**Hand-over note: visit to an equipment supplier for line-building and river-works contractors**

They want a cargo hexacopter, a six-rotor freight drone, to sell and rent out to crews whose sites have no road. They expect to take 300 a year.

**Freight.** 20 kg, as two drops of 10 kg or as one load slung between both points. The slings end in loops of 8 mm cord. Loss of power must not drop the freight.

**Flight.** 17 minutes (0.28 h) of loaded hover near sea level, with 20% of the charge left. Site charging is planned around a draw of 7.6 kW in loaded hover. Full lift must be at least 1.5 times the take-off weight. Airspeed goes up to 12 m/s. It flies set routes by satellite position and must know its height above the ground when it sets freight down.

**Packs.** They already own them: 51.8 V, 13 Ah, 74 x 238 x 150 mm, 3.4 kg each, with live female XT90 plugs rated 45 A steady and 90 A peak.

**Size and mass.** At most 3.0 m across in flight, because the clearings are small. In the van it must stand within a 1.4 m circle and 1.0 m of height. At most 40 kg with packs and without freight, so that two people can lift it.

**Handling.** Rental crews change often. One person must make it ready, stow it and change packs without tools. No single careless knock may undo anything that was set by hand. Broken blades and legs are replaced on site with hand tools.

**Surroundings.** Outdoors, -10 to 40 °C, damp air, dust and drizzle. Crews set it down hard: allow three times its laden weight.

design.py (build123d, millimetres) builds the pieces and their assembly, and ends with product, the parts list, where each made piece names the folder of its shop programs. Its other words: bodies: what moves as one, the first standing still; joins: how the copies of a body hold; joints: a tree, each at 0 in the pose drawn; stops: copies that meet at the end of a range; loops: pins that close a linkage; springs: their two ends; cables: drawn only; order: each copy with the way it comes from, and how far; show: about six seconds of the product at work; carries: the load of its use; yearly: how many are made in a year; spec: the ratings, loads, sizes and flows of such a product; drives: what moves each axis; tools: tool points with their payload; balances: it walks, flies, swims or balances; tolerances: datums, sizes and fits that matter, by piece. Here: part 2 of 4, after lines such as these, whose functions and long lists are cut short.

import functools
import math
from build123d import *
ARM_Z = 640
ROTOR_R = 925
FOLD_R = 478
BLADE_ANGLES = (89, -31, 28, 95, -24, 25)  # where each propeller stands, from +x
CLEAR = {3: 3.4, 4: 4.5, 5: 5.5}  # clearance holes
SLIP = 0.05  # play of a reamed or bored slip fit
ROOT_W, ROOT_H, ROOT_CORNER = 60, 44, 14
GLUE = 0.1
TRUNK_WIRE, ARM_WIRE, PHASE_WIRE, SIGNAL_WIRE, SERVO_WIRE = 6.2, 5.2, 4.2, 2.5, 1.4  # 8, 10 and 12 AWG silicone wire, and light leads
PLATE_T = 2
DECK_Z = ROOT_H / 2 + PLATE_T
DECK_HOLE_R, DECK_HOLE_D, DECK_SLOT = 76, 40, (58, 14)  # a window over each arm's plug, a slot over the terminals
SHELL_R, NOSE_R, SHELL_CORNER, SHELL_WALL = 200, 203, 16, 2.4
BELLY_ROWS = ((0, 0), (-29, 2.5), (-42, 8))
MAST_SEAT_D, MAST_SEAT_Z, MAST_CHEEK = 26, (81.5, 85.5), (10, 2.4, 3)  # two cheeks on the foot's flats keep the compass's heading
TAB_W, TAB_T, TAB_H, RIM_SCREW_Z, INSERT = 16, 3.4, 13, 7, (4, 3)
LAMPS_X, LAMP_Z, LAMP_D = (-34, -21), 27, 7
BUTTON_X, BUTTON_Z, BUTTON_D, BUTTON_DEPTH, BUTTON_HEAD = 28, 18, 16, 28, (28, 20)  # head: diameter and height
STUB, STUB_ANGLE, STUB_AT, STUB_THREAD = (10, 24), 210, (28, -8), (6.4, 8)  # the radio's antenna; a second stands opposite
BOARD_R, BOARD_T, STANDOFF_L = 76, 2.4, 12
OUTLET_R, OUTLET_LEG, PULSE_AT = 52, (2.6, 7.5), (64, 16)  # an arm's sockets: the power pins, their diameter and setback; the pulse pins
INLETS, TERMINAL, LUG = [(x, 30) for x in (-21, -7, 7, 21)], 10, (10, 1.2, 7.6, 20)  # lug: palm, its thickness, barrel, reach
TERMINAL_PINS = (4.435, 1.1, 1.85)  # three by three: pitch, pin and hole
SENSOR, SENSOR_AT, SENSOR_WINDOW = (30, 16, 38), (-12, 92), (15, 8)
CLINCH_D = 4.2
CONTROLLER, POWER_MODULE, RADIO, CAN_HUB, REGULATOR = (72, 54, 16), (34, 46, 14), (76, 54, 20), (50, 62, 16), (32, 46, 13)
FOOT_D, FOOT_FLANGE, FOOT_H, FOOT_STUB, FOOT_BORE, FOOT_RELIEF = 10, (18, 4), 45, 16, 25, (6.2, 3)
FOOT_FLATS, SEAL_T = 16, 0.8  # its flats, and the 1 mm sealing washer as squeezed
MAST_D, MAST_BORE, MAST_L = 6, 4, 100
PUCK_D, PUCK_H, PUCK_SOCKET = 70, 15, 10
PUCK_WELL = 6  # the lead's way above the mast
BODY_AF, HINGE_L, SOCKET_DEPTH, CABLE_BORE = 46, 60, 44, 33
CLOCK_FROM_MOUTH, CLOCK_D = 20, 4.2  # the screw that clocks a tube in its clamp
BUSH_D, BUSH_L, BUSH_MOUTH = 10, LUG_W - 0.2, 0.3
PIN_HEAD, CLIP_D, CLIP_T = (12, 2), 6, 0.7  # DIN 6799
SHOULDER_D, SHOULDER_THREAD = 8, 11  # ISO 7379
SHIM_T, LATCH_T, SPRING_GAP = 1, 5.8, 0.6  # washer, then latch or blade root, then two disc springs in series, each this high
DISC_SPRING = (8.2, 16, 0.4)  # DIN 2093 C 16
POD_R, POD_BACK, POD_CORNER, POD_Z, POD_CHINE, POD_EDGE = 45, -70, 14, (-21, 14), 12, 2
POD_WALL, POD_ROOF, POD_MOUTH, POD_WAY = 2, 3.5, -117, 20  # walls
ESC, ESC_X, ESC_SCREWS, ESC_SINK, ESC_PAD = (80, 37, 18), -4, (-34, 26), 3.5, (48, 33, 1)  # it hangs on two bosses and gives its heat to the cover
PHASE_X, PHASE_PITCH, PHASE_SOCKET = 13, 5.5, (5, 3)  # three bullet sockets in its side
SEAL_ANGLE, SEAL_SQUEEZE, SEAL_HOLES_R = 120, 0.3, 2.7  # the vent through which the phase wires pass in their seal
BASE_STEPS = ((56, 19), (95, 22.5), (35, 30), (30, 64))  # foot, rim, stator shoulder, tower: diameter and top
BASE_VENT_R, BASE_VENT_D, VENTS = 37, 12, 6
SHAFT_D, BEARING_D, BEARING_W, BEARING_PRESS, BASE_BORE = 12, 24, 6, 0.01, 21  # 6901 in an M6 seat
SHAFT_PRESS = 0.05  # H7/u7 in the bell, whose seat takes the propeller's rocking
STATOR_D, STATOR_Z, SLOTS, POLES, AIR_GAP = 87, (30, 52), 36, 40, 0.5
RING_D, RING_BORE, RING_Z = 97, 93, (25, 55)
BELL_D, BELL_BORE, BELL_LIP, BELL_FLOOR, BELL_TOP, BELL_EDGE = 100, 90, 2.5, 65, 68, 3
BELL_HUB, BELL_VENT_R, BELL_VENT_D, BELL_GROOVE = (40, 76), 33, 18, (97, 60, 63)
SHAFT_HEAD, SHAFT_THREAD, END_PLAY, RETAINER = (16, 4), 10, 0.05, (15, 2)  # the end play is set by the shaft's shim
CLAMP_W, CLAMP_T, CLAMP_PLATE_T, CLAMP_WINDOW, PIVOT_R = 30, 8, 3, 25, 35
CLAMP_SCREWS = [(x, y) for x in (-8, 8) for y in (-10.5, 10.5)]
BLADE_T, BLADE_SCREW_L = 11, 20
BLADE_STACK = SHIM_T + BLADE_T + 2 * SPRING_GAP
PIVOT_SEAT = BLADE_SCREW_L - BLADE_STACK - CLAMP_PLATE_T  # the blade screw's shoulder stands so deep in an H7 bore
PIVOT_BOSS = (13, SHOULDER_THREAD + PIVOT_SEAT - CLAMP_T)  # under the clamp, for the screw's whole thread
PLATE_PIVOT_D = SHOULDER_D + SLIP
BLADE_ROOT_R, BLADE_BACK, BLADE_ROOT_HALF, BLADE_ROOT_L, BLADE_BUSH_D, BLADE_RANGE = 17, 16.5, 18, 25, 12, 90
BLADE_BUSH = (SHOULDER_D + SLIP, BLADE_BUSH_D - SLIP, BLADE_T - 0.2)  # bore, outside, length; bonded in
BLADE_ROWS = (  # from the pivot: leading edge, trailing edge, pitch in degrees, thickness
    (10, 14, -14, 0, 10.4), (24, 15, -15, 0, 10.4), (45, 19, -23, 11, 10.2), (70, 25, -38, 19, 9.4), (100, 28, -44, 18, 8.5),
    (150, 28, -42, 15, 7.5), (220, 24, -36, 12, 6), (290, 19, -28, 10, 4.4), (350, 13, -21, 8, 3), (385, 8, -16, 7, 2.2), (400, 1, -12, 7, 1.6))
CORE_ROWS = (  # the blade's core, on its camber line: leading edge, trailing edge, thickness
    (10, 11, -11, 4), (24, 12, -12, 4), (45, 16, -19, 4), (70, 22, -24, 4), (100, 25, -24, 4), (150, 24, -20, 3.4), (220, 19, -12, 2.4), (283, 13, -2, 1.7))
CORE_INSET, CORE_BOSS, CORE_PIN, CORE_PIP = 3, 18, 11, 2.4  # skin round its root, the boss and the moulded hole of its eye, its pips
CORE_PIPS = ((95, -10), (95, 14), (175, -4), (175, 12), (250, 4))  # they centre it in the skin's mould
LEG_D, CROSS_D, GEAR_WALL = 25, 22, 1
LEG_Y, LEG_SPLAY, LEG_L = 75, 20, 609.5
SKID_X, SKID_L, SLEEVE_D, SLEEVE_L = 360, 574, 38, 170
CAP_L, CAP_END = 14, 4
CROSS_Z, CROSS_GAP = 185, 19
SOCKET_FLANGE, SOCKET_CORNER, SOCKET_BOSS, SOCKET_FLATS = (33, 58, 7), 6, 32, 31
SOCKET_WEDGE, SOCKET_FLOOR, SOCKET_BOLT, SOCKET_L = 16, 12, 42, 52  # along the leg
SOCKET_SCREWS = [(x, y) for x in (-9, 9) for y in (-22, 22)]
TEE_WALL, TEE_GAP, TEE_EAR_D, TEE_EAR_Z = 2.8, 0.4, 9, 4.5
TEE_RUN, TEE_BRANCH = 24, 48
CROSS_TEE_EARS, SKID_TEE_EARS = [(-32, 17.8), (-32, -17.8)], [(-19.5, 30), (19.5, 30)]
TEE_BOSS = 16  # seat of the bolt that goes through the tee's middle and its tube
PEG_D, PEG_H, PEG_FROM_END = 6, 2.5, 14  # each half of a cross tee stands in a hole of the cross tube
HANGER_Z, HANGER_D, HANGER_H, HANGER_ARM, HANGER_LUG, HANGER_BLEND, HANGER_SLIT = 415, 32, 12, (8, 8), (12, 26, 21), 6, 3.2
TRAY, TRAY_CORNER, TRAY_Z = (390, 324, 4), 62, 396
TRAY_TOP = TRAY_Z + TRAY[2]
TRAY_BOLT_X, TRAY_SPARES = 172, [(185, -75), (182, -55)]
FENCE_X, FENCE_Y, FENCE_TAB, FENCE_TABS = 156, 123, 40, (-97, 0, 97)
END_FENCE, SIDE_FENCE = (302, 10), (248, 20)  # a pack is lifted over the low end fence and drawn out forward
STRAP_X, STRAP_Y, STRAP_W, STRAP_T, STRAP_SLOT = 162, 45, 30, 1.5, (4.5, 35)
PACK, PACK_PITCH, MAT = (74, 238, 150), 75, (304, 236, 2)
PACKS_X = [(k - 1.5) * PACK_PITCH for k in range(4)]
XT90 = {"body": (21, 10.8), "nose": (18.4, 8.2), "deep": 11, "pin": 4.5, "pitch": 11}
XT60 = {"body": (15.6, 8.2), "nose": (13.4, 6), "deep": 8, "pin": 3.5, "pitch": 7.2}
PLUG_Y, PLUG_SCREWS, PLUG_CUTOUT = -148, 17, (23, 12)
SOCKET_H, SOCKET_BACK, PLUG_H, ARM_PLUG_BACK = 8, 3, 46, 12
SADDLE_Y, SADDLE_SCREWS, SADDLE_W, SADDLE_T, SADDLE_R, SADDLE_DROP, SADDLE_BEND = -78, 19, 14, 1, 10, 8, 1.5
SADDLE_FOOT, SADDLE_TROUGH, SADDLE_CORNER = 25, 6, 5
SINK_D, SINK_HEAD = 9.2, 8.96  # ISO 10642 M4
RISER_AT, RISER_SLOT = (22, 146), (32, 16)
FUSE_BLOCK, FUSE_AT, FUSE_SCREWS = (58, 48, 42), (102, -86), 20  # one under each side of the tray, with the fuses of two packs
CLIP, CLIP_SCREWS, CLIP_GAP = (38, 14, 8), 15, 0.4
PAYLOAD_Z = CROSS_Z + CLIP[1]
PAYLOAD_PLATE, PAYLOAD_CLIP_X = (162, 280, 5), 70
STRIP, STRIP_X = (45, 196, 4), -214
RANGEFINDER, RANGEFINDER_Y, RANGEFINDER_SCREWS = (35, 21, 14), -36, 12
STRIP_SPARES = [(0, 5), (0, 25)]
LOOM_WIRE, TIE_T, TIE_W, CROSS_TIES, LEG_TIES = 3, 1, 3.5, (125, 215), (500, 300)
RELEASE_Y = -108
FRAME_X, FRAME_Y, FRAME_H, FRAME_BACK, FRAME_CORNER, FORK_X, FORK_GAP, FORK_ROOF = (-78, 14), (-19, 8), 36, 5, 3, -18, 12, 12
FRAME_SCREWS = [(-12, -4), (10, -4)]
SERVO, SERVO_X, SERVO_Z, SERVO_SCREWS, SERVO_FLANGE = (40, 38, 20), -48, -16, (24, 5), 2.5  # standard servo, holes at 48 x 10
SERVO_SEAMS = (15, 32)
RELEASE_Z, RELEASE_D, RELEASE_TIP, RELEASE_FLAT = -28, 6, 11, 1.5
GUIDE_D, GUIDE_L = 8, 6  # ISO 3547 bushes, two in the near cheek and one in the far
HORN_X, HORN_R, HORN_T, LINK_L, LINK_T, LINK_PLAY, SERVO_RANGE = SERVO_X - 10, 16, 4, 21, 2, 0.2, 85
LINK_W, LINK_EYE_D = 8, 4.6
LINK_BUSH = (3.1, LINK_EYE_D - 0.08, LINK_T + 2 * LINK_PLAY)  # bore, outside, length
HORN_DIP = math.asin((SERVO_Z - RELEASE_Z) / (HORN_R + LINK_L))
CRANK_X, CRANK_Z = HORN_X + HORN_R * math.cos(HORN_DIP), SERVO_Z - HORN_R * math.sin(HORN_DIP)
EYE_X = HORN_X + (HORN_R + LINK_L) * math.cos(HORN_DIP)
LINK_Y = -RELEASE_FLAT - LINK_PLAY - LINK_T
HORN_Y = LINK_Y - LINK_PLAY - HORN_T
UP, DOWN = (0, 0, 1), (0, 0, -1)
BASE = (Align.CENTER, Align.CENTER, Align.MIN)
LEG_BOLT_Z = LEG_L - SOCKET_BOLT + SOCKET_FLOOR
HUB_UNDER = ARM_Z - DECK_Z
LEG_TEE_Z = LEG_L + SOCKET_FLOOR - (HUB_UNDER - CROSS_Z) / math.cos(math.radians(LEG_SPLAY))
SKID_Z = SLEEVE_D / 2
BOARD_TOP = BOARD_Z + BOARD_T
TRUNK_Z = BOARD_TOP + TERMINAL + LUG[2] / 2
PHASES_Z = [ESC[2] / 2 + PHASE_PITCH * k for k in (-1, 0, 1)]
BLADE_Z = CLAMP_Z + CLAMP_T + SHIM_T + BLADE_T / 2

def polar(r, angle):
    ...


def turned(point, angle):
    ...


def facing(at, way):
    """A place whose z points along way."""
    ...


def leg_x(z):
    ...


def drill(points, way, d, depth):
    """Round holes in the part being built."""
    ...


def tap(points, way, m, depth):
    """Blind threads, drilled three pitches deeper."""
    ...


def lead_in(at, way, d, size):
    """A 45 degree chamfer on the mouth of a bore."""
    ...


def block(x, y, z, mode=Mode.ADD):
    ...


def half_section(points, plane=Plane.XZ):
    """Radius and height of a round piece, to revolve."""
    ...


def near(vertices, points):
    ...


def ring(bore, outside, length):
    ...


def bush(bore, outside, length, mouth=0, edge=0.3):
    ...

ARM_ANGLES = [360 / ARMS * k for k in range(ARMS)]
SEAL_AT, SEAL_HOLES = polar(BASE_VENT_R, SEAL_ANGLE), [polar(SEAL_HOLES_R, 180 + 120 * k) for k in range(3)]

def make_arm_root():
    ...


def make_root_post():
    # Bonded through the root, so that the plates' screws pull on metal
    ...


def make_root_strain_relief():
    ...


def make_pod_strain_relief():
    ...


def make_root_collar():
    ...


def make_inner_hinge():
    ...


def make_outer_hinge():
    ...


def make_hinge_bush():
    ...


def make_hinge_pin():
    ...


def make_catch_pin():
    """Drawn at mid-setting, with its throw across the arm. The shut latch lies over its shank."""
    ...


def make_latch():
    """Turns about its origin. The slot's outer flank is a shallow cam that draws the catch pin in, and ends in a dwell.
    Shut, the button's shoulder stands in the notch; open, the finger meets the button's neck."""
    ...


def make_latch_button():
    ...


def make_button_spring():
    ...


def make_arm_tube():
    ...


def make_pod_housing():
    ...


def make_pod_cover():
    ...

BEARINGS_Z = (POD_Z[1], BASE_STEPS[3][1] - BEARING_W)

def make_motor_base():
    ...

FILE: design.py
def bell_outline():
    """Radius and height of the bell's outside, from the lip up."""
    lip, r, hub = (RING_BORE - SLIP) / 2, BELL_D / 2, BELL_HUB[0] / 2
    return [(lip - 0.4, RING_Z[1] - BELL_LIP), (lip, RING_Z[1] - BELL_LIP + 0.4), (lip, RING_Z[1]), (r, RING_Z[1]), (r, BELL_TOP - BELL_EDGE), (r - BELL_EDGE, BELL_TOP),
            (hub + 2, BELL_TOP), (hub, BELL_TOP + 2), (hub, BELL_HUB[1] - 0.5), (hub - 0.5, BELL_HUB[1])]


def make_motor_bell():
    # Balanced with its magnet ring and shaft, by putty in the hollow
    with BuildPart() as part:
        r = SHAFT_D / 2
        revolve(half_section(bell_outline() + [(r + 0.5, BELL_HUB[1]), (r, BELL_HUB[1] - 0.5), (r, BELL_FLOOR), (BELL_BORE / 2, BELL_FLOOR), (BELL_BORE / 2, RING_Z[1] - BELL_LIP)]), Axis.Z)
        with Locations((0, 0, BELL_GROOVE[1])):
            add(ring(BELL_GROOVE[0], BELL_D + 1, BELL_GROOVE[2] - BELL_GROOVE[1]), mode=Mode.SUBTRACT)
        drill([(x, y, BELL_FLOOR) for x, y in CLAMP_SCREWS], UP, 4, BELL_HUB[1] - BELL_FLOOR)
        drill([(*polar(BELL_VENT_R, 360 / VENTS * k), BELL_FLOOR) for k in range(VENTS)], UP, BELL_VENT_D, BELL_TOP - BELL_FLOOR)
    return part.part


def shaft_outline():
    """From the foot up: bearing journal, press seat for the bell, and the head that centres the blade clamp."""
    r, seat, head, foot, top = SHAFT_D / 2, (SHAFT_D + SHAFT_PRESS) / 2, SHAFT_HEAD[0] / 2, BEARINGS_Z[0] - END_PLAY, BELL_HUB[1] + SHAFT_HEAD[1]
    return [(r - 0.5, foot), (r, foot + 0.5), (r, BELL_FLOOR), (seat, BELL_FLOOR + 0.5), (seat, BELL_HUB[1]), (head, BELL_HUB[1]), (head, top - 0.5), (head - 0.5, top)]


def make_motor_shaft():
    with BuildPart() as part:
        outline = shaft_outline()
        revolve(half_section([(0, outline[0][1]), *outline, (0, outline[-1][1])]), Axis.Z)
        tap([(0, 0, outline[0][1])], UP, 4, SHAFT_THREAD)
    return part.part


def make_shaft_retainer():
    return ring(CLEAR[4], *RETAINER)


def make_blade_clamp():
    with BuildPart() as part:
        with BuildSketch():
            SlotCenterToCenter(2 * PIVOT_R, CLAMP_W)
        extrude(amount=CLAMP_T)
        stop = PIVOT_R - BLADE_ROOT_HALF  # the folded blades lie against these two walls
        for side in (-1, 1):
            block((side * CLAMP_WINDOW / 2, side * stop), (-CLAMP_W / 2, CLAMP_W / 2), (CLAMP_T, CLAMP_T + BLADE_STACK))
        drill([(0, 0, 0)], UP, SHAFT_HEAD[0] + SLIP, CLAMP_T)
        drill([(x, y, 0) for x, y in CLAMP_SCREWS], UP, CLEAR[4], CLAMP_T)
        feet = [(s * PIVOT_R, 0, -PIVOT_BOSS[1]) for s in (-1, 1)]
        with Locations(*feet):
            Cylinder(PIVOT_BOSS[0] / 2, PIVOT_BOSS[1], align=BASE)
        drill(feet, UP, 6, SHOULDER_THREAD)
        for x, y, _ in feet:
            drill([(x, y, CLAMP_T)], DOWN, SHOULDER_D, PIVOT_SEAT)
            lead_in((x, y, CLAMP_T), DOWN, SHOULDER_D, 0.3)
    return part.part


def make_clamp_plate():
    with BuildPart() as part:
        with BuildSketch():
            SlotCenterToCenter(2 * PIVOT_R, CLAMP_W)
            Circle(6, mode=Mode.SUBTRACT)
            with Locations((-PIVOT_R, 0), (PIVOT_R, 0)):
                Circle(PLATE_PIVOT_D / 2, mode=Mode.SUBTRACT)
        extrude(amount=CLAMP_PLATE_T)
    return part.part


def eased(given):
    """Rows at even steps along the blade, eased between the given ones."""
    rates = [[(v - u) / (b[0] - a[0]) for u, v in zip(a, b)] for a, b in zip(given, given[1:])]
    slopes = [rates[0], *([2 * p * q / (p + q) if p * q > 0 else 0 for p, q in zip(a, b)] for a, b in zip(rates, rates[1:])), rates[-1]]
    rows = {}
    for x in range(given[0][0], given[-1][0] + 1, 13):
        k = max(i for i, row in enumerate(given[:-1]) if row[0] <= x)
        h = given[k + 1][0] - given[k][0]
        t = (x - given[k][0]) / h
        rows[x] = [(1 + 2 * t) * (1 - t) ** 2 * a + t * (1 - t) ** 2 * h * p + t * t * (3 - 2 * t) * b + t * t * (t - 1) * h * q
                   for a, b, p, q in zip(given[k], given[k + 1], slopes[k], slopes[k + 1])][1:]
    return rows


BLADE_STATIONS, CORE_STATIONS = eased(BLADE_ROWS), eased(CORE_ROWS)


def foil_share(x):
    """0 where the blade is an oval, at its root, and 1 where it is all aerofoil."""
    return min(max((x - BLADE_ROOT_L) / 50, 0), 1)


def camber_z(x, y):
    lead, trail, pitch, thick = BLADE_STATIONS[x]
    across = (2 * y - lead - trail) / (lead - trail)
    return y * math.tan(math.radians(pitch)) + 0.25 * foil_share(x) * thick * (1 - across ** 2)


def aerofoil(x, lead, trail, thick, nose=0, blunt=0):
    """An oval on the camber line; nose moves its thickest place forward, blunt thickens both edges."""
    points = []
    for k in range(16):
        across, up = polar(1, 90 + 22.5 * k)
        y = (lead + trail) / 2 + (lead - trail) / 2 * across
        points.append(Vector(x, y, camber_z(x, y) + thick / 2 * up * (1 + nose * across + blunt * across ** 2) / (1 + nose / 4)))
    return Face(Wire([Edge.make_spline(points, periodic=True, parameters=list(range(17)))]))


def blade_root(thick, inset=0):
    """The flat root round the eye, in the part being built."""
    with BuildSketch() as plan:
        with BuildLine():
            r, half, end = BLADE_ROOT_R - inset, BLADE_ROOT_HALF - inset, BLADE_ROOT_L - inset
            side = [polar(r, 95), (10, half), (end - 4, half), (end, half - 4)]
            Polyline(*side, *[(x, -y) for x, y in reversed(side)])
            ThreePointArc((side[0][0], -side[0][1]), (-r, 0), side[0])
        make_face()
        split(bisect_by=Plane.YZ.offset(inset - BLADE_BACK))  # a flat for the gate
    extrude(plan.sketch, thick / 2, dir=UP, taper=2)
    mirror(about=Plane.XY)


@functools.cache
def blade_body():
    """The outside of a blade that turns anticlockwise: its high edge leads toward +y. Its mass lies forward, against flutter."""
    with BuildPart() as part:
        blade_root(BLADE_T)
        loft([aerofoil(x, lead, trail, thick, foil_share(x) * min(0.7, 1 - 1.5 / thick)) for x, (lead, trail, _, thick) in BLADE_STATIONS.items()])
    return part.part


@functools.cache
def core_room():
    """The core, with its boss and pips running on through the skin."""
    with BuildPart() as part:
        blade_root(CORE_ROWS[0][3], CORE_INSET)
        loft([aerofoil(x, *row, blunt=0.5) for x, row in CORE_STATIONS.items()])
        r, high = CORE_BOSS / 2, BLADE_T / 2 + 1
        revolve(half_section([(0, -high), (r - 0.2, -high), (r, 0), (r - 0.2, high), (0, high)]), Axis.Z)
        with Locations(*CORE_PIPS):
            Cylinder(CORE_PIP / 2, 3 * BLADE_T)
    return part.part


@functools.cache
def core_moulding():
    with BuildPart() as part:
        add(core_room())
        add(blade_body(), mode=Mode.INTERSECT)
        drill([(0, 0, -BLADE_T / 2)], UP, CORE_PIN, BLADE_T)
    return part.part


def make_blade_core_ccw():
    with BuildPart() as part:
        add(core_moulding())
        drill([(0, 0, -BLADE_T / 2)], UP, BLADE_BUSH_D, BLADE_T)
    return part.part


def make_blade_ccw():
    # At full speed it pulls 3.6 kN, 15 MPa beside its eye; it would flutter from 5,000 rpm when moist, and from 4,200 when warm as well. Blades are paired by weight.
    with BuildPart() as part:
        add(blade_body())
        add(core_room(), mode=Mode.SUBTRACT)
    return part.part


def other_hand(piece):
    with BuildPart() as part:
        add(piece)
        mirror(about=Plane.XZ, mode=Mode.REPLACE)
    return part.part


def make_blade_core_cw():
    return other_hand(make_blade_core_ccw())


def make_blade_cw():
    return other_hand(make_blade_ccw())


def make_blade_bush():
    return bush(*BLADE_BUSH, BUSH_MOUTH)


# ---------------------------------------------------------------- landing gear
def gear_tube(d, length):
    return ring(d - 2 * GEAR_WALL, d, length)


def make_leg():
    with BuildPart() as part:
        add(gear_tube(LEG_D, LEG_L))
        drill([(0, -LEG_D / 2, LEG_BOLT_Z)], (0, 1, 0), CLOCK_D, LEG_D)
        drill([(0, -LEG_D / 2, LEG_TEE_Z)], (0, 1, 0), CLEAR[3], LEG_D)
    return part.part


CROSS_L = round(2 * (leg_x(CROSS_Z) - CROSS_GAP))


def make_cross_tube():
    with BuildPart() as part:
        add(gear_tube(CROSS_D, CROSS_L))
        drill([(0, -CROSS_D / 2, z) for z in (PEG_FROM_END, CROSS_L - PEG_FROM_END)], (0, 1, 0), PEG_D, CROSS_D)
    return part.part


def make_skid():
    with BuildPart() as part:
        add(gear_tube(LEG_D, SKID_L))
        drill([(-LEG_D / 2, 0, SKID_L / 2 + y) for y in (-LEG_Y, LEG_Y)], (1, 0, 0), CLEAR[3], LEG_D)
    return part.part


def make_skid_sleeve():
    return ring(LEG_D, SLEEVE_D, SLEEVE_L)


def make_skid_cap():
    with BuildPart() as part:
        r = SLEEVE_D / 2
        revolve(half_section([(LEG_D / 2, 0), (r, 0), (r - 0.3, CAP_L - 2), (r - 2.3, CAP_L), (r - 4, CAP_L), (r - 5, CAP_L - 1), (0, CAP_L - 1), (0, CAP_L - CAP_END), (LEG_D / 2, CAP_L - CAP_END)]), Axis.Z)
    return part.part


SOCKET_FACE = Rot(0, LEG_SPLAY, 0)  # the hub's underside, as the leg sees it


def make_leg_socket():
    """z runs up the leg; the origin lies on the hub's underside."""
    with BuildPart() as part:
        with BuildSketch(Plane.XY.offset(-SOCKET_WEDGE)):
            RectangleRounded(*SOCKET_FLANGE[:2], SOCKET_CORNER)
        extrude(amount=2 * SOCKET_WEDGE)
        with Locations(SOCKET_FACE):
            Box(100, 100, 50, align=BASE, mode=Mode.SUBTRACT)
            with Locations(*[(0, s * (SOCKET_FLATS / 2 + 10), -SOCKET_FLANGE[2] - 20) for s in (-1, 1)]):
                Box(100, 20, 40, mode=Mode.SUBTRACT)
        with BuildSketch(Plane.XY.offset(-SOCKET_L)):
            Circle(SOCKET_BOSS / 2)
            Rectangle(SOCKET_BOSS + 2, SOCKET_FLATS, mode=Mode.INTERSECT)
        extrude(amount=SOCKET_L - SOCKET_WEDGE)
        drill([(0, 0, -SOCKET_L)], UP, LEG_D + SLIP, SOCKET_L - SOCKET_FLOOR)
        lead_in((0, 0, -SOCKET_L), UP, LEG_D + SLIP, 0.5)
        drill([(0, -SOCKET_FLATS / 2, -SOCKET_BOLT)], (0, 1, 0), CLOCK_D, SOCKET_FLATS)
        drill([(SOCKET_FACE * Pos(x, y)).position for x, y in SOCKET_SCREWS], -Plane(SOCKET_FACE).z_dir, 4, SOCKET_FLANGE[2])
    return part.part


def tee_sleeve(d, start, end, angle, mode=Mode.ADD):
    """A sleeve with coned ends round a tube of that diameter, in the XY plane."""
    r, out = d / 2, d / 2 + TEE_WALL
    points = [(start, 0), (start, r), (start + 0.8, out), (end - 0.8, out), (end, r), (end, 0)] if start else [(0, 0), (0, out - 0.3), (end - 0.8, out - 0.3), (end, r), (end, 0)]
    revolve(half_section([turned(p, angle) for p in points], Plane.XY), Axis((0, 0, 0), (*polar(1, angle), 0)), mode=mode)


@functools.cache
def tee_body(kind, room=False):
    """One half of a tee, above its split: the run, the branch and the screw ears; or the tubes' room in it."""
    run, branch, d, stop, ears = {"cross": (90 + LEG_SPLAY, 180, CROSS_D, leg_x(CROSS_Z) - CROSS_L / 2, CROSS_TEE_EARS), "skid": (0, 90, LEG_D, LEG_STOP, SKID_TEE_EARS)}[kind]
    along = lambda distance, angle: (*polar(distance, angle), 0)
    with BuildPart() as part:
        if room:
            with Locations(facing(along(-TEE_RUN - 2, run), along(1, run))):
                Cylinder(LEG_D / 2, 2 * TEE_RUN + 4, align=BASE)
            with Locations(facing(along(stop, branch), along(1, branch))):
                Cylinder(d / 2, TEE_BRANCH + 2 - stop, align=BASE)
            with Locations(facing((0, 0, 0), along(1, branch))):
                Cylinder(d / 2 - 1.2, stop, align=BASE)
        else:
            tee_sleeve(LEG_D, -TEE_RUN, TEE_RUN, run)
            tee_sleeve(d, 0, TEE_BRANCH, branch)
            for ear in ears:
                offset = turned(ear, -branch)
                inward = turned((offset[0], offset[1] / 2), branch)
                with BuildSketch():
                    SlotCenterPoint(((ear[0] + inward[0]) / 2, (ear[1] + inward[1]) / 2), ear, TEE_EAR_D)
                extrude(amount=TEE_EAR_Z, taper=2)
            Cone(TEE_EAR_D / 2 + 1, TEE_EAR_D / 2 - 0.5, TEE_BOSS, align=BASE)
            split(bisect_by=Plane.XY.offset(TEE_GAP))
    return part.part


LEG_STOP = (HUB_UNDER - SKID_Z) / math.cos(math.radians(LEG_SPLAY)) - SOCKET_FLOOR - LEG_L


def tee_half(kind, ears):
    with BuildPart() as part:
        add(tee_body(kind))
        add(tee_body(kind, True), mode=Mode.SUBTRACT)
        drill([(x, y, 0) for x, y in [(0, 0), *ears]], UP, CLEAR[3], TEE_BOSS)
    return part.part


def make_cross_tee_a():
    with BuildPart() as part:
        add(tee_half("cross", CROSS_TEE_EARS))
        with Locations((CROSS_L / 2 - PEG_FROM_END - leg_x(CROSS_Z), 0, CROSS_D / 2 - PEG_H)):
            Cone(PEG_D / 2 - 0.2, PEG_D / 2 - 0.05, PEG_H + 0.5, align=BASE)
    return part.part


def make_cross_tee_b():
    with BuildPart() as part:
        add(make_cross_tee_a())
        mirror(about=Plane.XZ, mode=Mode.REPLACE)
    return part.part


def make_skid_tee():
    return tee_half("skid", SKID_TEE_EARS)


def hanger_point(x, z):
    """From the tray's x and z into the hanger's, whose z runs up the leg."""
    return turned((x - leg_x(HANGER_Z), z - HANGER_Z), -LEG_SPLAY)


def hanger_side():
    """Upper and lower edge of the hanger from the side, each from lug to tip: the arm lies flat on the tray."""
    edges = []
    for z, local in ((TRAY_TOP + HANGER_ARM[1], HANGER_H / 2), (TRAY_TOP, -HANGER_H / 2)):
        tip = hanger_point(TRAY_BOLT_X - HANGER_ARM[0] - 4, z)
        edges.append([(HANGER_LUG[1], local), (tip[0] + (tip[1] - local) / math.tan(math.radians(LEG_SPLAY)), local), tip])
    return edges


def make_tray_hanger():
    half, top = HANGER_H / 2, TRAY_TOP + HANGER_ARM[1]
    with BuildPart() as part:
        with BuildSketch(Plane.XY.offset(-HANGER_H)) as plan:
            end, r = hanger_point(TRAY_BOLT_X, TRAY_TOP + HANGER_ARM[1] / 2)[0], HANGER_D / 2
            a = math.degrees(math.acos((r - HANGER_ARM[0]) / end))
            rim = [polar(r, a), (end + polar(HANGER_ARM[0], a)[0], polar(HANGER_ARM[0], a)[1])]
            Polygon(*rim, *[(x, -y) for x, y in reversed(rim)], align=None)
            Circle(r)
            with Locations((end, 0)):
                Circle(HANGER_ARM[0])
            Rectangle(HANGER_LUG[1], HANGER_LUG[0], align=(Align.MIN, Align.CENTER))
            fillet([v for v in plan.vertices() if abs(abs(v.Y) - HANGER_LUG[0] / 2) < 0.01 and 0 < v.X < r], 3.2)
        extrude(amount=3 * HANGER_H)
        with BuildSketch(Plane.XZ) as side:
            upper, lower = hanger_side()
            Polygon(*upper, *reversed(lower), align=None)
            fillet(near(side.vertices(), [upper[1]]), HANGER_BLEND)
        extrude(amount=HANGER_D, both=True, mode=Mode.INTERSECT)
        drill([(0, 0, -half)], UP, LEG_D + SLIP, HANGER_H)
        lead_in((0, 0, half), DOWN, LEG_D + SLIP, 0.5)
        block((0, HANGER_LUG[1]), (-HANGER_SLIT / 2, HANGER_SLIT / 2), (-half, half), Mode.SUBTRACT)
        drill([(HANGER_LUG[2], -HANGER_LUG[0] / 2, 0)], (0, 1, 0), CLEAR[4], HANGER_LUG[0])
        x, z = hanger_point(TRAY_BOLT_X, top)
        drill([(x, 0, z)], -Plane(SOCKET_FACE).z_dir, 5, HANGER_ARM[1])  # threaded: the tray's bolt stands in it as a stud
    return part.part


# ---------------------------------------------------------------- tray
SADDLE_HOLES = [(s * SADDLE_SCREWS, SADDLE_Y) for s in (-1, 1)]
FUSE_HOLES = [(s * FUSE_AT[0] + a * FUSE_SCREWS, FUSE_AT[1]) for s in (-1, 1) for a in (-1, 1)]
PLUG_HOLES = [(x + s * PLUG_SCREWS, PLUG_Y) for x in PACKS_X for s in (-1, 1)]
TRAY_BOLTS = [(s * TRAY_BOLT_X, s * y) for s in (1, -1) for y in (-LEG_Y, LEG_Y)]


def make_battery_tray():
    with BuildPart() as part:
        with BuildSketch():
            RectangleRounded(*TRAY[:2], TRAY_CORNER)
            with Locations(*[(x, s * FENCE_Y) for x in FENCE_TABS for s in (-1, 1)]):
                SlotCenterToCenter(FENCE_TAB + GLUE, TRAY[2] + GLUE, mode=Mode.SUBTRACT)
            with Locations(*[(s * FENCE_X, y) for y in FENCE_TABS for s in (-1, 1)]):
                SlotCenterToCenter(FENCE_TAB + GLUE, TRAY[2] + GLUE, rotation=90, mode=Mode.SUBTRACT)
            with GridLocations(2 * STRAP_X + STRAP_SLOT[0], 2 * STRAP_Y, 2, 2):
                SlotOverall(STRAP_SLOT[1], STRAP_SLOT[0], rotation=90, mode=Mode.SUBTRACT)
            with Locations(*[(x, PLUG_Y) for x in PACKS_X]):
                RectangleRounded(*PLUG_CUTOUT, 2, mode=Mode.SUBTRACT)
            with Locations(RISER_AT):
                SlotOverall(*RISER_SLOT, mode=Mode.SUBTRACT)
            for points, m in ((PLUG_HOLES, 3), (SADDLE_HOLES + FUSE_HOLES, 4), (TRAY_BOLTS, 5), ([(s * x, y) for x, y in TRAY_SPARES for s in (-1, 1)], 5)):
                with Locations(*points):
                    Circle(CLEAR[m] / 2, mode=Mode.SUBTRACT)
        extrude(amount=TRAY[2])
        for x, y in SADDLE_HOLES + FUSE_HOLES:  # flush under the mat
            lead_in((x, y, TRAY[2]), DOWN, CLEAR[4], (SINK_D - CLEAR[4]) / 2)
    return part.part


def make_battery_mat():
    # Keeps the packs from sliding, and off the saddle's screws
    with BuildPart() as part:
        with BuildSketch():
            RectangleRounded(*MAT[:2], 8)
        extrude(amount=MAT[2])
    return part.part


def fence(length, height):
    with BuildPart() as part:
        with BuildSketch() as plan:
            Rectangle(length, height, align=(Align.CENTER, Align.MIN))
            fillet(plan.vertices().group_by(Axis.Y)[-1], 6)
            with Locations(*[(x, 0) for x in FENCE_TABS]):
                Rectangle(FENCE_TAB, TRAY[2], align=(Align.CENTER, Align.MAX))
            with Locations(*[(x + s * (FENCE_TAB / 2 + 2), 0) for x in FENCE_TABS for s in (-1, 1)]):
                Circle(2, mode=Mode.SUBTRACT)  # the router's relief, so that the shoulders seat
        extrude(amount=TRAY[2])
    return part.part


def make_end_fence():
    return fence(*END_FENCE)


def make_side_fence():
    return fence(*SIDE_FENCE)


def make_cable_saddle():
    """A strap with two feet on z = 0, hanging below."""
    foot, r, t = SADDLE_FOOT, SADDLE_R, SADDLE_T
    with BuildPart() as part:
        with BuildSketch(Plane.XZ) as side:
            Polygon((-foot, 0), (-r, 0), (-r, -SADDLE_DROP - r), (r, -SADDLE_DROP - r), (r, 0), (foot, 0), (foot, -t), (r + t, -t), (r + t, -SADDLE_DROP - r - t),
                    (-r - t, -SADDLE_DROP - r - t), (-r - t, -t), (-foot, -t), align=None)
            for points, radius in (([(r, 0)], SADDLE_BEND + t), ([(r + t, -t)], SADDLE_BEND), ([(r, -SADDLE_DROP - r)], SADDLE_TROUGH), ([(r + t, -SADDLE_DROP - r - t)], SADDLE_TROUGH + t)):
                fillet(near(side.vertices(), points + [(-x, z) for x, z in points]), radius)
        extrude(amount=SADDLE_W / 2, both=True)
        fillet(part.edges().filter_by(Axis.Z).filter_by(lambda e: abs(e.center().X) > foot - 0.1), SADDLE_CORNER)
        drill([(s * SADDLE_SCREWS, 0, 0) for s in (-1, 1)], DOWN, CLEAR[4], t)
    return part.part


# ---------------------------------------------------------------- payload plate and releases
def make_tube_clip():
    """Half of a split clamp, in the XY plane round the tube's axis."""
    with BuildPart() as part:
        with BuildSketch():
            with Locations((0, (CLIP_GAP + CLIP[1]) / 2)):
                Rectangle(CLIP[0], CLIP[1] - CLIP_GAP)
            Circle(CROSS_D / 2, mode=Mode.SUBTRACT)
        extrude(amount=CLIP[2])
        drill([(s * CLIP_SCREWS, 0, CLIP[2] / 2) for s in (-1, 1)], (0, 1, 0), CLEAR[3], CLIP[1])
    return part.part


CLIP_HOLES = [y + s * CLIP_SCREWS for y in (-LEG_Y, LEG_Y) for s in (-1, 1)]
STRIP_HOLES = [*[(0, y) for y in CLIP_HOLES], *[(s * RANGEFINDER_SCREWS, RANGEFINDER_Y) for s in (-1, 1)], *STRIP_SPARES]
RELEASE_HOLES = [turned((x, RELEASE_Y + y), a) for a in (0, 180) for x, y in FRAME_SCREWS]


def make_payload_plate():
    with BuildPart() as part:
        with BuildSketch():
            RectangleRounded(*PAYLOAD_PLATE[:2], 10)
            with Locations(*[(s * PAYLOAD_CLIP_X, y) for s in (-1, 1) for y in CLIP_HOLES]):
                Circle(CLEAR[3] / 2, mode=Mode.SUBTRACT)
            with Locations(*RELEASE_HOLES):
                Circle(CLEAR[4] / 2, mode=Mode.SUBTRACT)
        extrude(amount=PAYLOAD_PLATE[2])
    return part.part


def make_sensor_strip():
    with BuildPart() as part:
        with BuildSketch():
            RectangleRounded(*STRIP[:2], 3)
            with Locations(*STRIP_HOLES):
                Circle(CLEAR[3] / 2, mode=Mode.SUBTRACT)
        extrude(amount=STRIP[2])
    return part.part


SERVO_HOLES = [(SERVO_X + a * SERVO_SCREWS[0], FRAME_Y[0], SERVO_Z + b * SERVO_SCREWS[1]) for a in (-1, 1) for b in (-1, 1)]


def make_release_frame():
    """Hangs under z = 0; the load's loop goes up into the fork, over the pin."""
    with BuildPart() as part:
        with BuildSketch(Plane.XZ.offset(-FRAME_Y[1])) as side:
            with Locations((FRAME_X[0], 0)):
                Rectangle(FRAME_X[1] - FRAME_X[0], FRAME_H, align=(Align.MIN, Align.MAX))
            with Locations((0, -FRAME_H)):
                SlotOverall(2 * (FRAME_H - FORK_ROOF), FORK_GAP, rotation=90, mode=Mode.SUBTRACT)
            fillet(side.vertices().group_by(Axis.Y)[0], FRAME_CORNER)
            with Locations((SERVO_X, SERVO_Z)):
                RectangleRounded(SERVO[0] + 0.6, SERVO[2] + 0.6, 2.5, mode=Mode.SUBTRACT)
        extrude(amount=FRAME_Y[1] - FRAME_Y[0])
        block((FRAME_X[0], FORK_X), (FRAME_Y[0] + FRAME_BACK, FRAME_Y[1]), (-FRAME_H, 0), Mode.SUBTRACT)
        drill([(FORK_X, 0, RELEASE_Z)], (1, 0, 0), GUIDE_D, FRAME_X[1] - FORK_X)
        drill(SERVO_HOLES, (0, 1, 0), 3, FRAME_BACK)
        tap([(x, y, 0) for x, y in FRAME_SCREWS], DOWN, 4, 9)
    return part.part


RELEASE_R, RELEASE_EYE, RELEASE_FLAT_L = (RELEASE_D - 0.06) / 2, 4, 8.5
RELEASE_PIN_L = RELEASE_TIP - EYE_X + RELEASE_EYE


def make_release_pin():
    """Along z from its tail; the link lies on the flat."""
    with BuildPart() as part:
        r = RELEASE_R
        revolve(half_section([(0, 0), (r, 0), (r, RELEASE_PIN_L - 1), (r - 1, RELEASE_PIN_L), (0, RELEASE_PIN_L)]), Axis.Z)
        block((-r, r), (-r, -RELEASE_FLAT), (0, RELEASE_FLAT_L), Mode.SUBTRACT)
        drill([(0, -r, RELEASE_EYE)], (0, 1, 0), 3, RELEASE_D)
    return part.part


def make_release_link():
    with BuildPart() as part:
        with BuildSketch():
            with Locations((LINK_L / 2, 0)):
                SlotCenterToCenter(LINK_L, LINK_W)
            with Locations((0, 0), (LINK_L, 0)):
                Circle(LINK_EYE_D / 2, mode=Mode.SUBTRACT)
        extrude(amount=LINK_T)
    return part.part


def make_link_bush():
    return ring(*LINK_BUSH)


# ---------------------------------------------------------------- bought parts
def socket_head(d, high, key, top=None):
    """A screw's head on z = 0, in the part being built."""
    edge = (top or d - 0.2 * high) / 2
    revolve(half_section([(0, 0), (d / 2, 0), (d / 2, high * (0.2 if top else 0.9)), *([(0.4 * d, 0.65 * high)] if top else []), (edge, high), (0, high)]), Axis.Z)
    with BuildSketch(Plane.XY.offset(high)) as socket:
        RegularPolygon(key / 2, 6, major_radius=False)
    extrude(socket.sketch, -0.55 * high, mode=Mode.SUBTRACT)


def make_cap_screw(m, length):
    with BuildPart() as part:
        socket_head({3: 5.5, 4: 7, 5: 8.5}[m], m, {3: 2.5, 4: 3, 5: 4}[m])
        with Locations((0, 0, -length)):
            Cylinder(m / 2, length, align=BASE)
    return part.part


def make_button_screw(length):
    with BuildPart() as part:
        socket_head(5.7, 1.65, 2, 2.8)
        with Locations((0, 0, -length)):
            Cylinder(1.5, length, align=BASE)
    return part.part


def make_sunk_screw(length):
    with BuildPart() as part:
        revolve(half_section([(0, 0), (SINK_HEAD / 2, 0), (2, 2 - SINK_HEAD / 2), (2, -length), (0, -length)]), Axis.Z)
        with BuildSketch():
            RegularPolygon(1.25, 6, major_radius=False)
        extrude(amount=-1.5, mode=Mode.SUBTRACT)
    return part.part


def make_shoulder_screw(length):
    with BuildPart() as part:
        socket_head(13, 5.5, 4)
        r, end = (SHOULDER_D - 0.02) / 2, -length - SHOULDER_THREAD
        revolve(half_section([(0, 0), (r, 0), (r, -length), (3, -length), (3, end), (0, end)]), Axis.Z)
    return part.part


def make_nut(m):
    flats, high, lock = {3: (5.5, 2.4, 4), 4: (7, 3.2, 5), 5: (8, 4.7, 6.2), 8: (13, 6.8, 9.2)}[m]
    with BuildPart() as part:
        with BuildSketch():
            RegularPolygon(flats / 2, 6, major_radius=False)
        extrude(amount=high)
        with Locations((0, 0, high)):
            Cone(0.47 * flats, 0.4 * flats, lock - high, align=BASE)
        drill([(0, 0, 0)], UP, m, lock)
    return part.part


def make_insert():
    with BuildPart() as part:
        Cylinder(INSERT[0] / 2, INSERT[1], align=(Align.CENTER, Align.CENTER, Align.MAX))
        drill([(0, 0, 0)], DOWN, 3, INSERT[1])
    return part.part


def make_clinch_nut():
    with BuildPart() as part:
        revolve(half_section([(1.5, -0.9), (CLINCH_D / 2, -0.9), (CLINCH_D / 2, 0), (3.15, 0), (3.15, 1.5), (1.5, 1.5)]), Axis.Z)
    return part.part


def make_e_clip():
    with BuildPart() as part:
        add(ring(CLIP_D, 12, CLIP_T))
        with BuildSketch():
            Polygon((0, -2.6), (2, -2.6), (6, -3.2), (6, 3.2), (2, 2.6), (0, 2.6), align=None)
        extrude(amount=CLIP_T, mode=Mode.SUBTRACT)
    return part.part


def make_disc_spring():
    """Drawn a little into both faces that it presses on."""
    with BuildPart() as part:
        (bore, outside, thick), low, high = DISC_SPRING, -0.05, SPRING_GAP + 0.05
        revolve(half_section([(bore / 2, high - thick), (outside / 2, low), (outside / 2, low + thick), (bore / 2, high)]), Axis.Z)
    return part.part


TOOTH_W, YOKE_R, SHOE_R = 2.8, 28, STATOR_D / 2 - 1.5


def make_stator():
    with BuildPart() as part:
        with BuildSketch(Plane.XY.offset(STATOR_Z[0])):
            Circle(STATOR_D / 2)
            Circle(SHOE_R, mode=Mode.SUBTRACT)
            with PolarLocations(SHOE_R, SLOTS, 180 / SLOTS):
                Rectangle(6, 1.6, mode=Mode.SUBTRACT)
            with PolarLocations((YOKE_R + SHOE_R) / 2, SLOTS):
                Rectangle(SHOE_R - YOKE_R + 1, TOOTH_W)
            Circle(YOKE_R)
            Circle((BASE_STEPS[3][0] + SLIP) / 2, mode=Mode.SUBTRACT)
        extrude(amount=STATOR_Z[1] - STATOR_Z[0])
    return part.part


def make_winding():
    with BuildPart() as part:
        inner, outer = YOKE_R + 1, SHOE_R - 0.8
        with BuildSketch(Plane.YZ.offset(inner)) as turn:
            with Locations((0, sum(STATOR_Z) / 2)):
                Rectangle(TOOTH_W + 2, STATOR_Z[1] - STATOR_Z[0] + 7)
                Rectangle(TOOTH_W, STATOR_Z[1] - STATOR_Z[0], mode=Mode.SUBTRACT)
        coil = extrude(turn.sketch, outer - inner, mode=Mode.PRIVATE)
        with PolarLocations(0, SLOTS):
            add(coil)
        with Locations((0, 0, STATOR_Z[0] - 4.5)):
            add(ring(2 * BASE_VENT_R - 5, 2 * BASE_VENT_R + 5, 2))
    return part.part


def make_magnet_ring():
    with BuildPart() as part:
        with BuildSketch(Plane.XY.offset(STATOR_Z[0])):
            Circle(RING_BORE / 2 + 0.5)
            Circle(STATOR_D / 2 + AIR_GAP, mode=Mode.SUBTRACT)
            with PolarLocations(STATOR_D / 2, POLES):
                Rectangle(RING_BORE - STATOR_D + 0.4, 1.2, mode=Mode.SUBTRACT)
        extrude(amount=STATOR_Z[1] - STATOR_Z[0])
        with Locations((0, 0, RING_Z[0])):
            add(ring(RING_BORE, RING_D, RING_Z[1] - RING_Z[0]))
    return part.part


def case(size, corner=4, sockets=0):
    """A module's case on z = 0, with a row of sockets on its left and right."""
    with BuildPart() as part:
        with BuildSketch():
            RectangleRounded(*size[:2], corner)
        extrude(amount=size[2])
        chamfer(part.edges().group_by(Axis.Z)[-1], 1)
        if sockets:
            with Locations((0, 0, size[2] / 2)), GridLocations(size[0], (size[1] - 14) / sockets, 2, sockets):
                Box(2, 8, 5, mode=Mode.SUBTRACT)
    return part.part


def make_speed_controller():
    with BuildPart() as part:
        add(case(ESC, 3))
        holes = [(x - ESC_X, 0, 0) for x in ESC_SCREWS]
        drill(holes, UP, CLEAR[3], ESC[2])
        drill(holes, UP, 6.5, ESC_SINK)
        drill([(PHASE_X - ESC_X, ESC[1] / 2, z) for z in PHASES_Z], (0, -1, 0), *PHASE_SOCKET)
    return part.part

def make_heat_pad():
    with BuildPart() as part:
        Box(*ESC_PAD, align=BASE)
    return part.part


def make_phase_seal():
    """Drawn a little larger than the two holes that squeeze it."""
    with BuildPart() as part:
        length = BASE_STEPS[1][1] - POD_Z[1] + POD_ROOF
        add(bush(0, BASE_VENT_D + 2 * SEAL_SQUEEZE, length, edge=0.6))
        drill([(x, y, 0) for x, y in SEAL_HOLES], UP, PHASE_WIRE, length)
    return part.part


def make_current_sensor():
    with BuildPart() as part:
        add(case(SENSOR, 2))
        with BuildSketch(Plane.XZ), Locations((0, TRUNK_Z + ROOT_H / 2)):
            SlotOverall(*SENSOR_WINDOW)
        extrude(amount=SENSOR[1], both=True, mode=Mode.SUBTRACT)
    return part.part


def make_terminal():
    with BuildPart() as part:
        with BuildSketch(), GridLocations(TERMINAL_PINS[0], TERMINAL_PINS[0], 3, 3):
            Circle(TERMINAL_PINS[1] / 2)
        extrude(amount=-BOARD_T - 0.5)
        Box(TERMINAL, TERMINAL, TERMINAL, align=BASE)
        drill([(0, 0, TERMINAL)], DOWN, 5, TERMINAL - 1)
    return part.part


def make_ring_lug():
    palm, thick, barrel, reach = LUG
    with BuildPart() as part:
        with BuildSketch(), Locations((0, palm / 4)):
            SlotCenterToCenter(palm / 2, palm, rotation=90)
        extrude(amount=thick)
        with Locations(facing((0, reach, barrel / 2), (0, -1, 0))):
            Cylinder(barrel / 2, reach - 0.7 * palm, align=BASE)
        drill([(0, 0, 0)], UP, 5.3, thick)
    return part.part


def make_antenna_stub():
    with BuildPart() as part:
        r, long, shank = STUB[0] / 2, STUB[1], STUB_THREAD[0] / 2
        revolve(half_section([(0, -STUB_THREAD[1]), (shank, -STUB_THREAD[1]), (shank, 0), (r, 0), (r, 9), (r - 1.5, 10), (r - 1.5, 12), (r - 0.5, 13), (r - 1, long - 1), (r - 2, long), (0, long)]), Axis.Z)
    return part.part


def make_radio():
    with BuildPart() as part:
        add(case(RADIO, sockets=2))
        with BuildSketch(Plane.XY.offset(RADIO[2])):  # fan guard
            Circle(17)
            Circle(7, mode=Mode.SUBTRACT)
            for angle in (0, 60, 120):
                Rectangle(36, 2, rotation=angle, mode=Mode.SUBTRACT)
        extrude(amount=-6, mode=Mode.SUBTRACT)
    return part.part


def make_antenna_puck():
    with BuildPart() as part:
        r, low = PUCK_D / 2, PUCK_SOCKET - 4
        with BuildSketch(Plane.XZ):
            with BuildLine():
                Polyline((0, low + PUCK_H), (0, PUCK_SOCKET), ((MAST_D + GLUE) / 2, PUCK_SOCKET), ((MAST_D + GLUE) / 2, 0), (6, 0), (8, low), (r - 3, low), (r, low + 3), (r, low + 7))
                Spline((r, low + 7), (r - 8, low + PUCK_H - 3), (0, low + PUCK_H), tangents=((-0.3, 1), (-1, 0)))
            make_face()
        revolve(axis=Axis.Z)
        drill([(0, 0, PUCK_SOCKET)], UP, MAST_BORE, PUCK_WELL)
    return part.part


def panel_part(d, depth):
    """A lamp with a bezel on z = 0."""
    with BuildPart() as part:
        revolve(half_section([(0, -depth), (d / 2, -depth), (d / 2, 0), (d / 2 + 1, 0), (d / 2 + 1, 1), (d / 2 - 1, 1), (d / 2 - 1.5, 2), (0, 2.3)]), Axis.Z)
    return part.part


def make_stop_button():
    """A mushroom head over a ring that lies on z = 0."""
    with BuildPart() as part:
        r, head, high = BUTTON_D / 2, BUTTON_HEAD[0] / 2, BUTTON_HEAD[1]
        revolve(half_section([(0, -BUTTON_DEPTH), (r, -BUTTON_DEPTH), (r, 0), (r + 2, 0), (r + 2, 2), (r - 2, 2), (r - 2, high - 12),
                              (head, high - 10), (head, high - 4), (head - 3, high), (0, high)]), Axis.Z)
    return part.part


def grommet(length, width, wall=SHELL_WALL):
    """Sits in a hole of that size in a wall whose underside is z = 0."""
    with BuildPart() as part:
        for z, high, more, mode in ((-1.5, 1.5, 4, Mode.ADD), (0, wall, 0, Mode.ADD), (wall, 1.5, 2, Mode.ADD), (-1.5, wall + 3, -4, Mode.SUBTRACT)):
            with BuildSketch(Plane.XY.offset(z)):
                SlotOverall(length + more, width + more) if length > width else Circle((width + more) / 2)
            extrude(amount=high, mode=mode)
    return part.part


def make_battery_pack():
    with BuildPart() as part:
        Box(*PACK, align=BASE)
        fillet(part.edges().filter_by(Axis.Y), 5)
        with BuildSketch(Plane.XZ.offset(PACK[1] / 2)):  # the wrap stands proud of the end cap
            with Locations((0, PACK[2] / 2)):
                RectangleRounded(PACK[0] - 16, PACK[2] - 16, 14)
        extrude(amount=-3, mode=Mode.SUBTRACT)
    return part.part


def make_battery_strap():
    top, side = TRAY[2] + MAT[2] + PACK[2], PACKS_X[-1] + PACK[0] / 2
    with BuildPart() as part:
        with BuildSketch(Plane.XZ) as loop:
            right = [(STRAP_X, 0), (STRAP_X, TRAY[2] + SIDE_FENCE[1]), (side + 0.1, top)]
            Polygon(*right, *[(-x, z) for x, z in reversed(right)], align=None)
            fillet(loop.vertices().group_by(Axis.Y)[-1], 4.5)
            inside = loop.face()
            offset(amount=STRAP_T)
            add(inside, mode=Mode.SUBTRACT)
        extrude(amount=STRAP_W / 2, both=True)
    return part.part


def keyed(size, more=0):
    """An XT connector's outline: the corners on the minus side, toward +x, are cut off."""
    with BuildSketch() as sketch:
        Rectangle(size[0] + 2 * more, size[1] + 2 * more)
        chamfer(sketch.vertices().group_by(Axis.X)[-1], size[1] / 3 + more / 2)
    return sketch.sketch


def xt_male(kind, back):
    """The half that is dead when unplugged: two pins, sunk in a keyed shroud whose rim is z = 0."""
    with BuildPart() as part:
        extrude(keyed(kind["body"]), kind["deep"] + back, dir=DOWN)
        extrude(keyed(kind["nose"], 0.05), kind["deep"], dir=DOWN, mode=Mode.SUBTRACT)
        with Locations(*[(s * kind["pitch"] / 2, 0, -kind["deep"]) for s in (-1, 1)]):
            Cylinder(kind["pin"] / 2, kind["deep"] - 1, align=BASE)
    return part.part


def xt_female(kind, back):
    """The live half: its contacts lie inside a keyed nose, which points down from z = 0."""
    with BuildPart() as part:
        extrude(keyed(kind["body"]), back, dir=UP)
        chamfer(part.edges().group_by(Axis.Z)[-1], 0.8)
        extrude(keyed(kind["nose"]), kind["deep"] - 0.2, dir=DOWN)
        drill([(s * kind["pitch"] / 2, 0, 0) for s in (-1, 1)], DOWN, kind["pin"], kind["deep"])
    return part.part


def make_battery_socket():
    with BuildPart() as part:
        with BuildSketch():
            RectangleRounded(2 * PLUG_SCREWS + 8, 15, 3)
            add(keyed(XT90["body"]), mode=Mode.SUBTRACT)
        extrude(amount=3)
        with Locations((0, 0, SOCKET_H)):
            add(xt_male(XT90, SOCKET_BACK))
        drill([(s * PLUG_SCREWS, 0, 0) for s in (-1, 1)], UP, CLEAR[3], 3)
    return part.part


def make_battery_plug():
    return xt_female(XT90, PLUG_H)


def make_fuse_block():
    """Two fuses with a common outlet; z = 0 is the face that is screwed to the tray."""
    with BuildPart() as part:
        add(case(FUSE_BLOCK))
        drill([(s * FUSE_SCREWS, 0, 0) for s in (-1, 1)], UP, 4, 10)
    return part.part


def make_arm_socket():
    """Lies on the board with its -y side, and two legs go through."""
    with BuildPart() as part:
        add(xt_female(XT60, OUTLET_LEG[1] + 2.5))
        with Locations(*[facing((s * XT60["pitch"] / 2, 0, OUTLET_LEG[1]), (0, -1, 0)) for s in (-1, 1)]):
            Cylinder(OUTLET_LEG[0] / 2, XT60["body"][1] / 2 + BOARD_T + 1, align=BASE)
    return part.part


def make_arm_plug():
    return xt_male(XT60, ARM_PLUG_BACK)


def make_cable_tie(d):
    """Round a tube and the three leads that lie on its +y side."""
    r, half = d / 2, 1.5 * LOOM_WIRE + 0.6
    with BuildPart() as part:
        with BuildSketch() as loop:
            Circle(r)
            Polygon(polar(r, 40), (half, r + LOOM_WIRE + 0.6), (-half, r + LOOM_WIRE + 0.6), polar(r, 140), align=None)
            inside = loop.face()
            offset(amount=TIE_T)
            with Locations((r + TIE_T + 1.5, 0)):
                Rectangle(4, 5)
            add(inside, mode=Mode.SUBTRACT)
        extrude(amount=TIE_W / 2, both=True)
    return part.part


def make_rangefinder():
    """Looks up +z from the face that it is screwed to."""
    with BuildPart() as part:
        add(case(RANGEFINDER, 5))
        drill([(s * 7, 0, RANGEFINDER[2]) for s in (-1, 1)], DOWN, 11, 2.5)
        drill([(s * RANGEFINDER_SCREWS, 0, 0) for s in (-1, 1)], UP, 3, 6)
    return part.part


SERVO_TOP = HORN_Y - 2


def make_servo():
    with BuildPart() as part:
        with BuildSketch(Plane.XZ.offset(-SERVO_TOP)):
            with Locations((SERVO_X, SERVO_Z)):
                RectangleRounded(SERVO[0], SERVO[2], 2.5)
        extrude(amount=SERVO[1])
        for depth in SERVO_SEAMS:
            with BuildSketch(Plane.XZ.offset(depth - SERVO_TOP)), Locations((SERVO_X, SERVO_Z)):
                Rectangle(SERVO[0] + 1, SERVO[2] + 1)
                RectangleRounded(SERVO[0] - 0.8, SERVO[2] - 0.8, 2.1, mode=Mode.SUBTRACT)
            extrude(amount=0.6, mode=Mode.SUBTRACT)
        half = SERVO_SCREWS[0] + 3.2
        block((SERVO_X - half, SERVO_X + half), (FRAME_Y[0] - SERVO_FLANGE, FRAME_Y[0]), (SERVO_Z - 9, SERVO_Z + 9))
        drill(SERVO_HOLES, (0, -1, 0), CLEAR[3], SERVO_FLANGE)
        drill([(HORN_X, SERVO_TOP, SERVO_Z)], (0, -1, 0), 6, 8)
    return part.part


def make_servo_horn():
    """The 25-tooth output with its horn, which points at the pin's eye."""
    with BuildPart() as part:
        with BuildSketch(Plane.XZ.offset(-HORN_Y)):
            with Locations(Pos(HORN_X, SERVO_Z) * Rot(0, 0, -math.degrees(HORN_DIP))):
                Circle(5)
                with Locations((HORN_R / 2, 0)):
                    SlotCenterToCenter(HORN_R, 7)
                with Locations((HORN_R, 0)):
                    Circle(1.5, mode=Mode.SUBTRACT)
        extrude(amount=-HORN_T)
        with Locations(facing((HORN_X, HORN_Y, SERVO_Z), (0, -1, 0))):
            Cylinder(2.97, HORN_Y - SERVO_TOP + 8, align=BASE)
    return part.part


# ---------------------------------------------------------------- places
HUB = Pos(0, 0, ARM_Z)
ARM = [HUB * Rot(0, 0, a) for a in ARM_ANGLES]
FOLD = [arm * Pos(FOLD_R, 0, 0) for arm in ARM]
POD = [arm * Pos(ROTOR_R, 0, 0) for arm in ARM]
ROTOR = [pod * Rot(0, 0, b - a) for pod, a, b in zip(POD, ARM_ANGLES, BLADE_ANGLES)]
BLADE = [rotor * Rot(0, 0, a) * Pos(PIVOT_R, 0, BLADE_Z) for rotor in ROTOR for a in (0, 180)]
MOUTHS = ((FOLD_R - HINGE_L, 1), (FOLD_R + HINGE_L, -1), (ROTOR_R + POD_MOUTH, 1))
SIDES = [Rot(0, 0, a) for a in (0, 180)]
LEGS = [side * Pos(0, y, 0) for side in SIDES for y in (-LEG_Y, LEG_Y)]
RELEASE = [side * Pos(0, RELEASE_Y, PAYLOAD_Z) for side in SIDES]
CLIPS = [(x, y) for x in (-PAYLOAD_CLIP_X, PAYLOAD_CLIP_X, STRIP_X) for y in (-LEG_Y, LEG_Y)]
FLIP, FORE, AFT = Rot(180, 0, 0), Rot(90, 0, 0), Rot(-90, 0, 0)  # z to down, to the nose, to the tail


def on_leg(z):
    return Pos(leg_x(z), 0, z) * Rot(0, -LEG_SPLAY, 0)


OUTSIDE = [Rot(0, 0, 180 * (k % 2)) for k in range(len(LEGS))]  # a leg's bolts go in from the nose or the tail, never from between the legs
LEG_BOLTS = [leg * on_leg(HUB_UNDER) * Pos(0, 0, -SOCKET_BOLT) * out * FORE for leg, out in zip(LEGS, OUTSIDE)]
HANGER_BOLTS = [leg * on_leg(HANGER_Z) * Pos(HANGER_LUG[2], 0, 0) * out * FORE for leg, out in zip(LEGS, OUTSIDE)]
SKID_TEE = [leg * on_leg(SKID_Z) * Location(Plane((0, 0, 0), (0, 1, 0), (1, 0, 0))) for leg in LEGS]
CROSS_TEE = [leg * Pos(leg_x(CROSS_Z), 0, CROSS_Z) * FORE for leg in LEGS]
CROSS_BOLTS = [tee * Rot(180 * (k % 2), 0, 0) for k, tee in enumerate(CROSS_TEE)]
OUTLETS = [arm * Location(Plane((OUTLET_R + OUTLET_LEG[1], 0, BOARD_TOP + XT60["body"][1] / 2), (0, -1, 0), (-1, 0, 0))) for arm in ARM]
NARROW_ENDS, WIDE_ENDS = [Pos(0, 0, SPRING_GAP) * turn for turn in (FLIP, Pos())], [Pos(), Pos(0, 0, 2 * SPRING_GAP) * FLIP]  # two disc springs in series
LINK_SCREWS = [place * at for place in RELEASE for at in (Pos(CRANK_X, -RELEASE_FLAT, CRANK_Z) * AFT, Pos(EYE_X, LINK_Y - LINK_PLAY, RELEASE_Z) * FORE)]
MAST_Z = ARM_Z + MAST_SEAT_Z[1] + SEAL_T + FOOT_H - FOOT_BORE
PUCK_Z = MAST_Z + MAST_L - PUCK_SOCKET

if __name__ == "__main__":
    cap = functools.cache(make_cap_screw)
    nut = functools.cache(make_nut)
    button, shoulder = functools.cache(make_button_screw), functools.cache(make_shoulder_screw)
    arm_root, root_post, root_collar, clinch_nut, standoff = make_arm_root(), make_root_post(), make_root_collar(), make_clinch_nut(), ring(3, CLINCH_D, STANDOFF_L)
    inner_hinge, outer_hinge, hinge_bush, hinge_pin, e_clip = make_inner_hinge(), make_outer_hinge(), make_hinge_bush(), make_hinge_pin(), make_e_clip()
    latch, catch_pin, shim, disc_spring = make_latch(), make_catch_pin(), ring(8.4, 16, SHIM_T), make_disc_spring()
    arm_tube, pod_housing, pod_cover, speed_controller = make_arm_tube(), make_pod_housing(), make_pod_cover(), make_speed_controller()
    motor_base, stator, winding, magnet_ring = make_motor_base(), make_stator(), make_winding(), make_magnet_ring()
    motor_bell, motor_shaft, shaft_retainer, shaft_shim = make_motor_bell(), make_motor_shaft(), make_shaft_retainer(), ring(12.1, 15.5, BELL_FLOOR - BASE_STEPS[3][1])
    inner_ring, outer_ring = ring(SHAFT_D, 15.8, BEARING_W), ring(15.9, BEARING_D, BEARING_W)
    blade_clamp, clamp_plate, blade_ccw, blade_cw, blade_bush = make_blade_clamp(), make_clamp_plate(), make_blade_ccw(), make_blade_cw(), make_blade_bush()
    leg_socket, leg, tray_hanger, cross_tube, skid = make_leg_socket(), make_leg(), make_tray_hanger(), make_cross_tube(), make_skid()
    cross_tee_a, cross_tee_b, skid_tee, skid_sleeve, skid_cap = make_cross_tee_a(), make_cross_tee_b(), make_skid_tee(), make_skid_sleeve(), make_skid_cap()
    end_fence, side_fence, battery_pack, battery_strap = make_end_fence(), make_side_fence(), make_battery_pack(), make_battery_strap()
    battery_socket, battery_plug, tube_clip, insert, lamp = make_battery_socket(), make_battery_plug(), make_tube_clip(), make_insert(), panel_part(LAMP_D, 10)
    release_frame, release_pin, release_link, link_bush, servo, servo_horn = make_release_frame(), make_release_pin(), make_release_link(), make_link_bush(), make_servo(), make_servo_horn()
    tray_washer, sunk_screw, cross_tie, leg_tie = ring(5.3, 10, 1), make_sunk_screw(12), make_cable_tie(CROSS_D), make_cable_tie(LEG_D)
    root_relief, pod_relief, deck_grommet = make_root_strain_relief(), make_pod_strain_relief(), grommet(DECK_HOLE_D, DECK_HOLE_D, PLATE_T)
    latch_button, button_spring, heat_pad, phase_seal, guide = make_latch_button(), make_button_spring(), make_heat_pad(), make_phase_seal(), bush(RELEASE_D, GUIDE_D, GUIDE_L)
    arm_socket, arm_plug, terminal, ring_lug, antenna_stub = make_arm_socket(), make_arm_plug(), make_terminal(), make_ring_lug(), make_antenna_stub()
    power_module, core_ccw, core_cw, fuse_block = case(POWER_MODULE, sockets=1), make_blade_core_ccw(), make_blade_core_cw(), make_fuse_block()
    deck_top, belly = HUB * Pos(0, 0, DECK_Z), HUB * Pos(0, 0, BELLY_ROWS[-1][0])
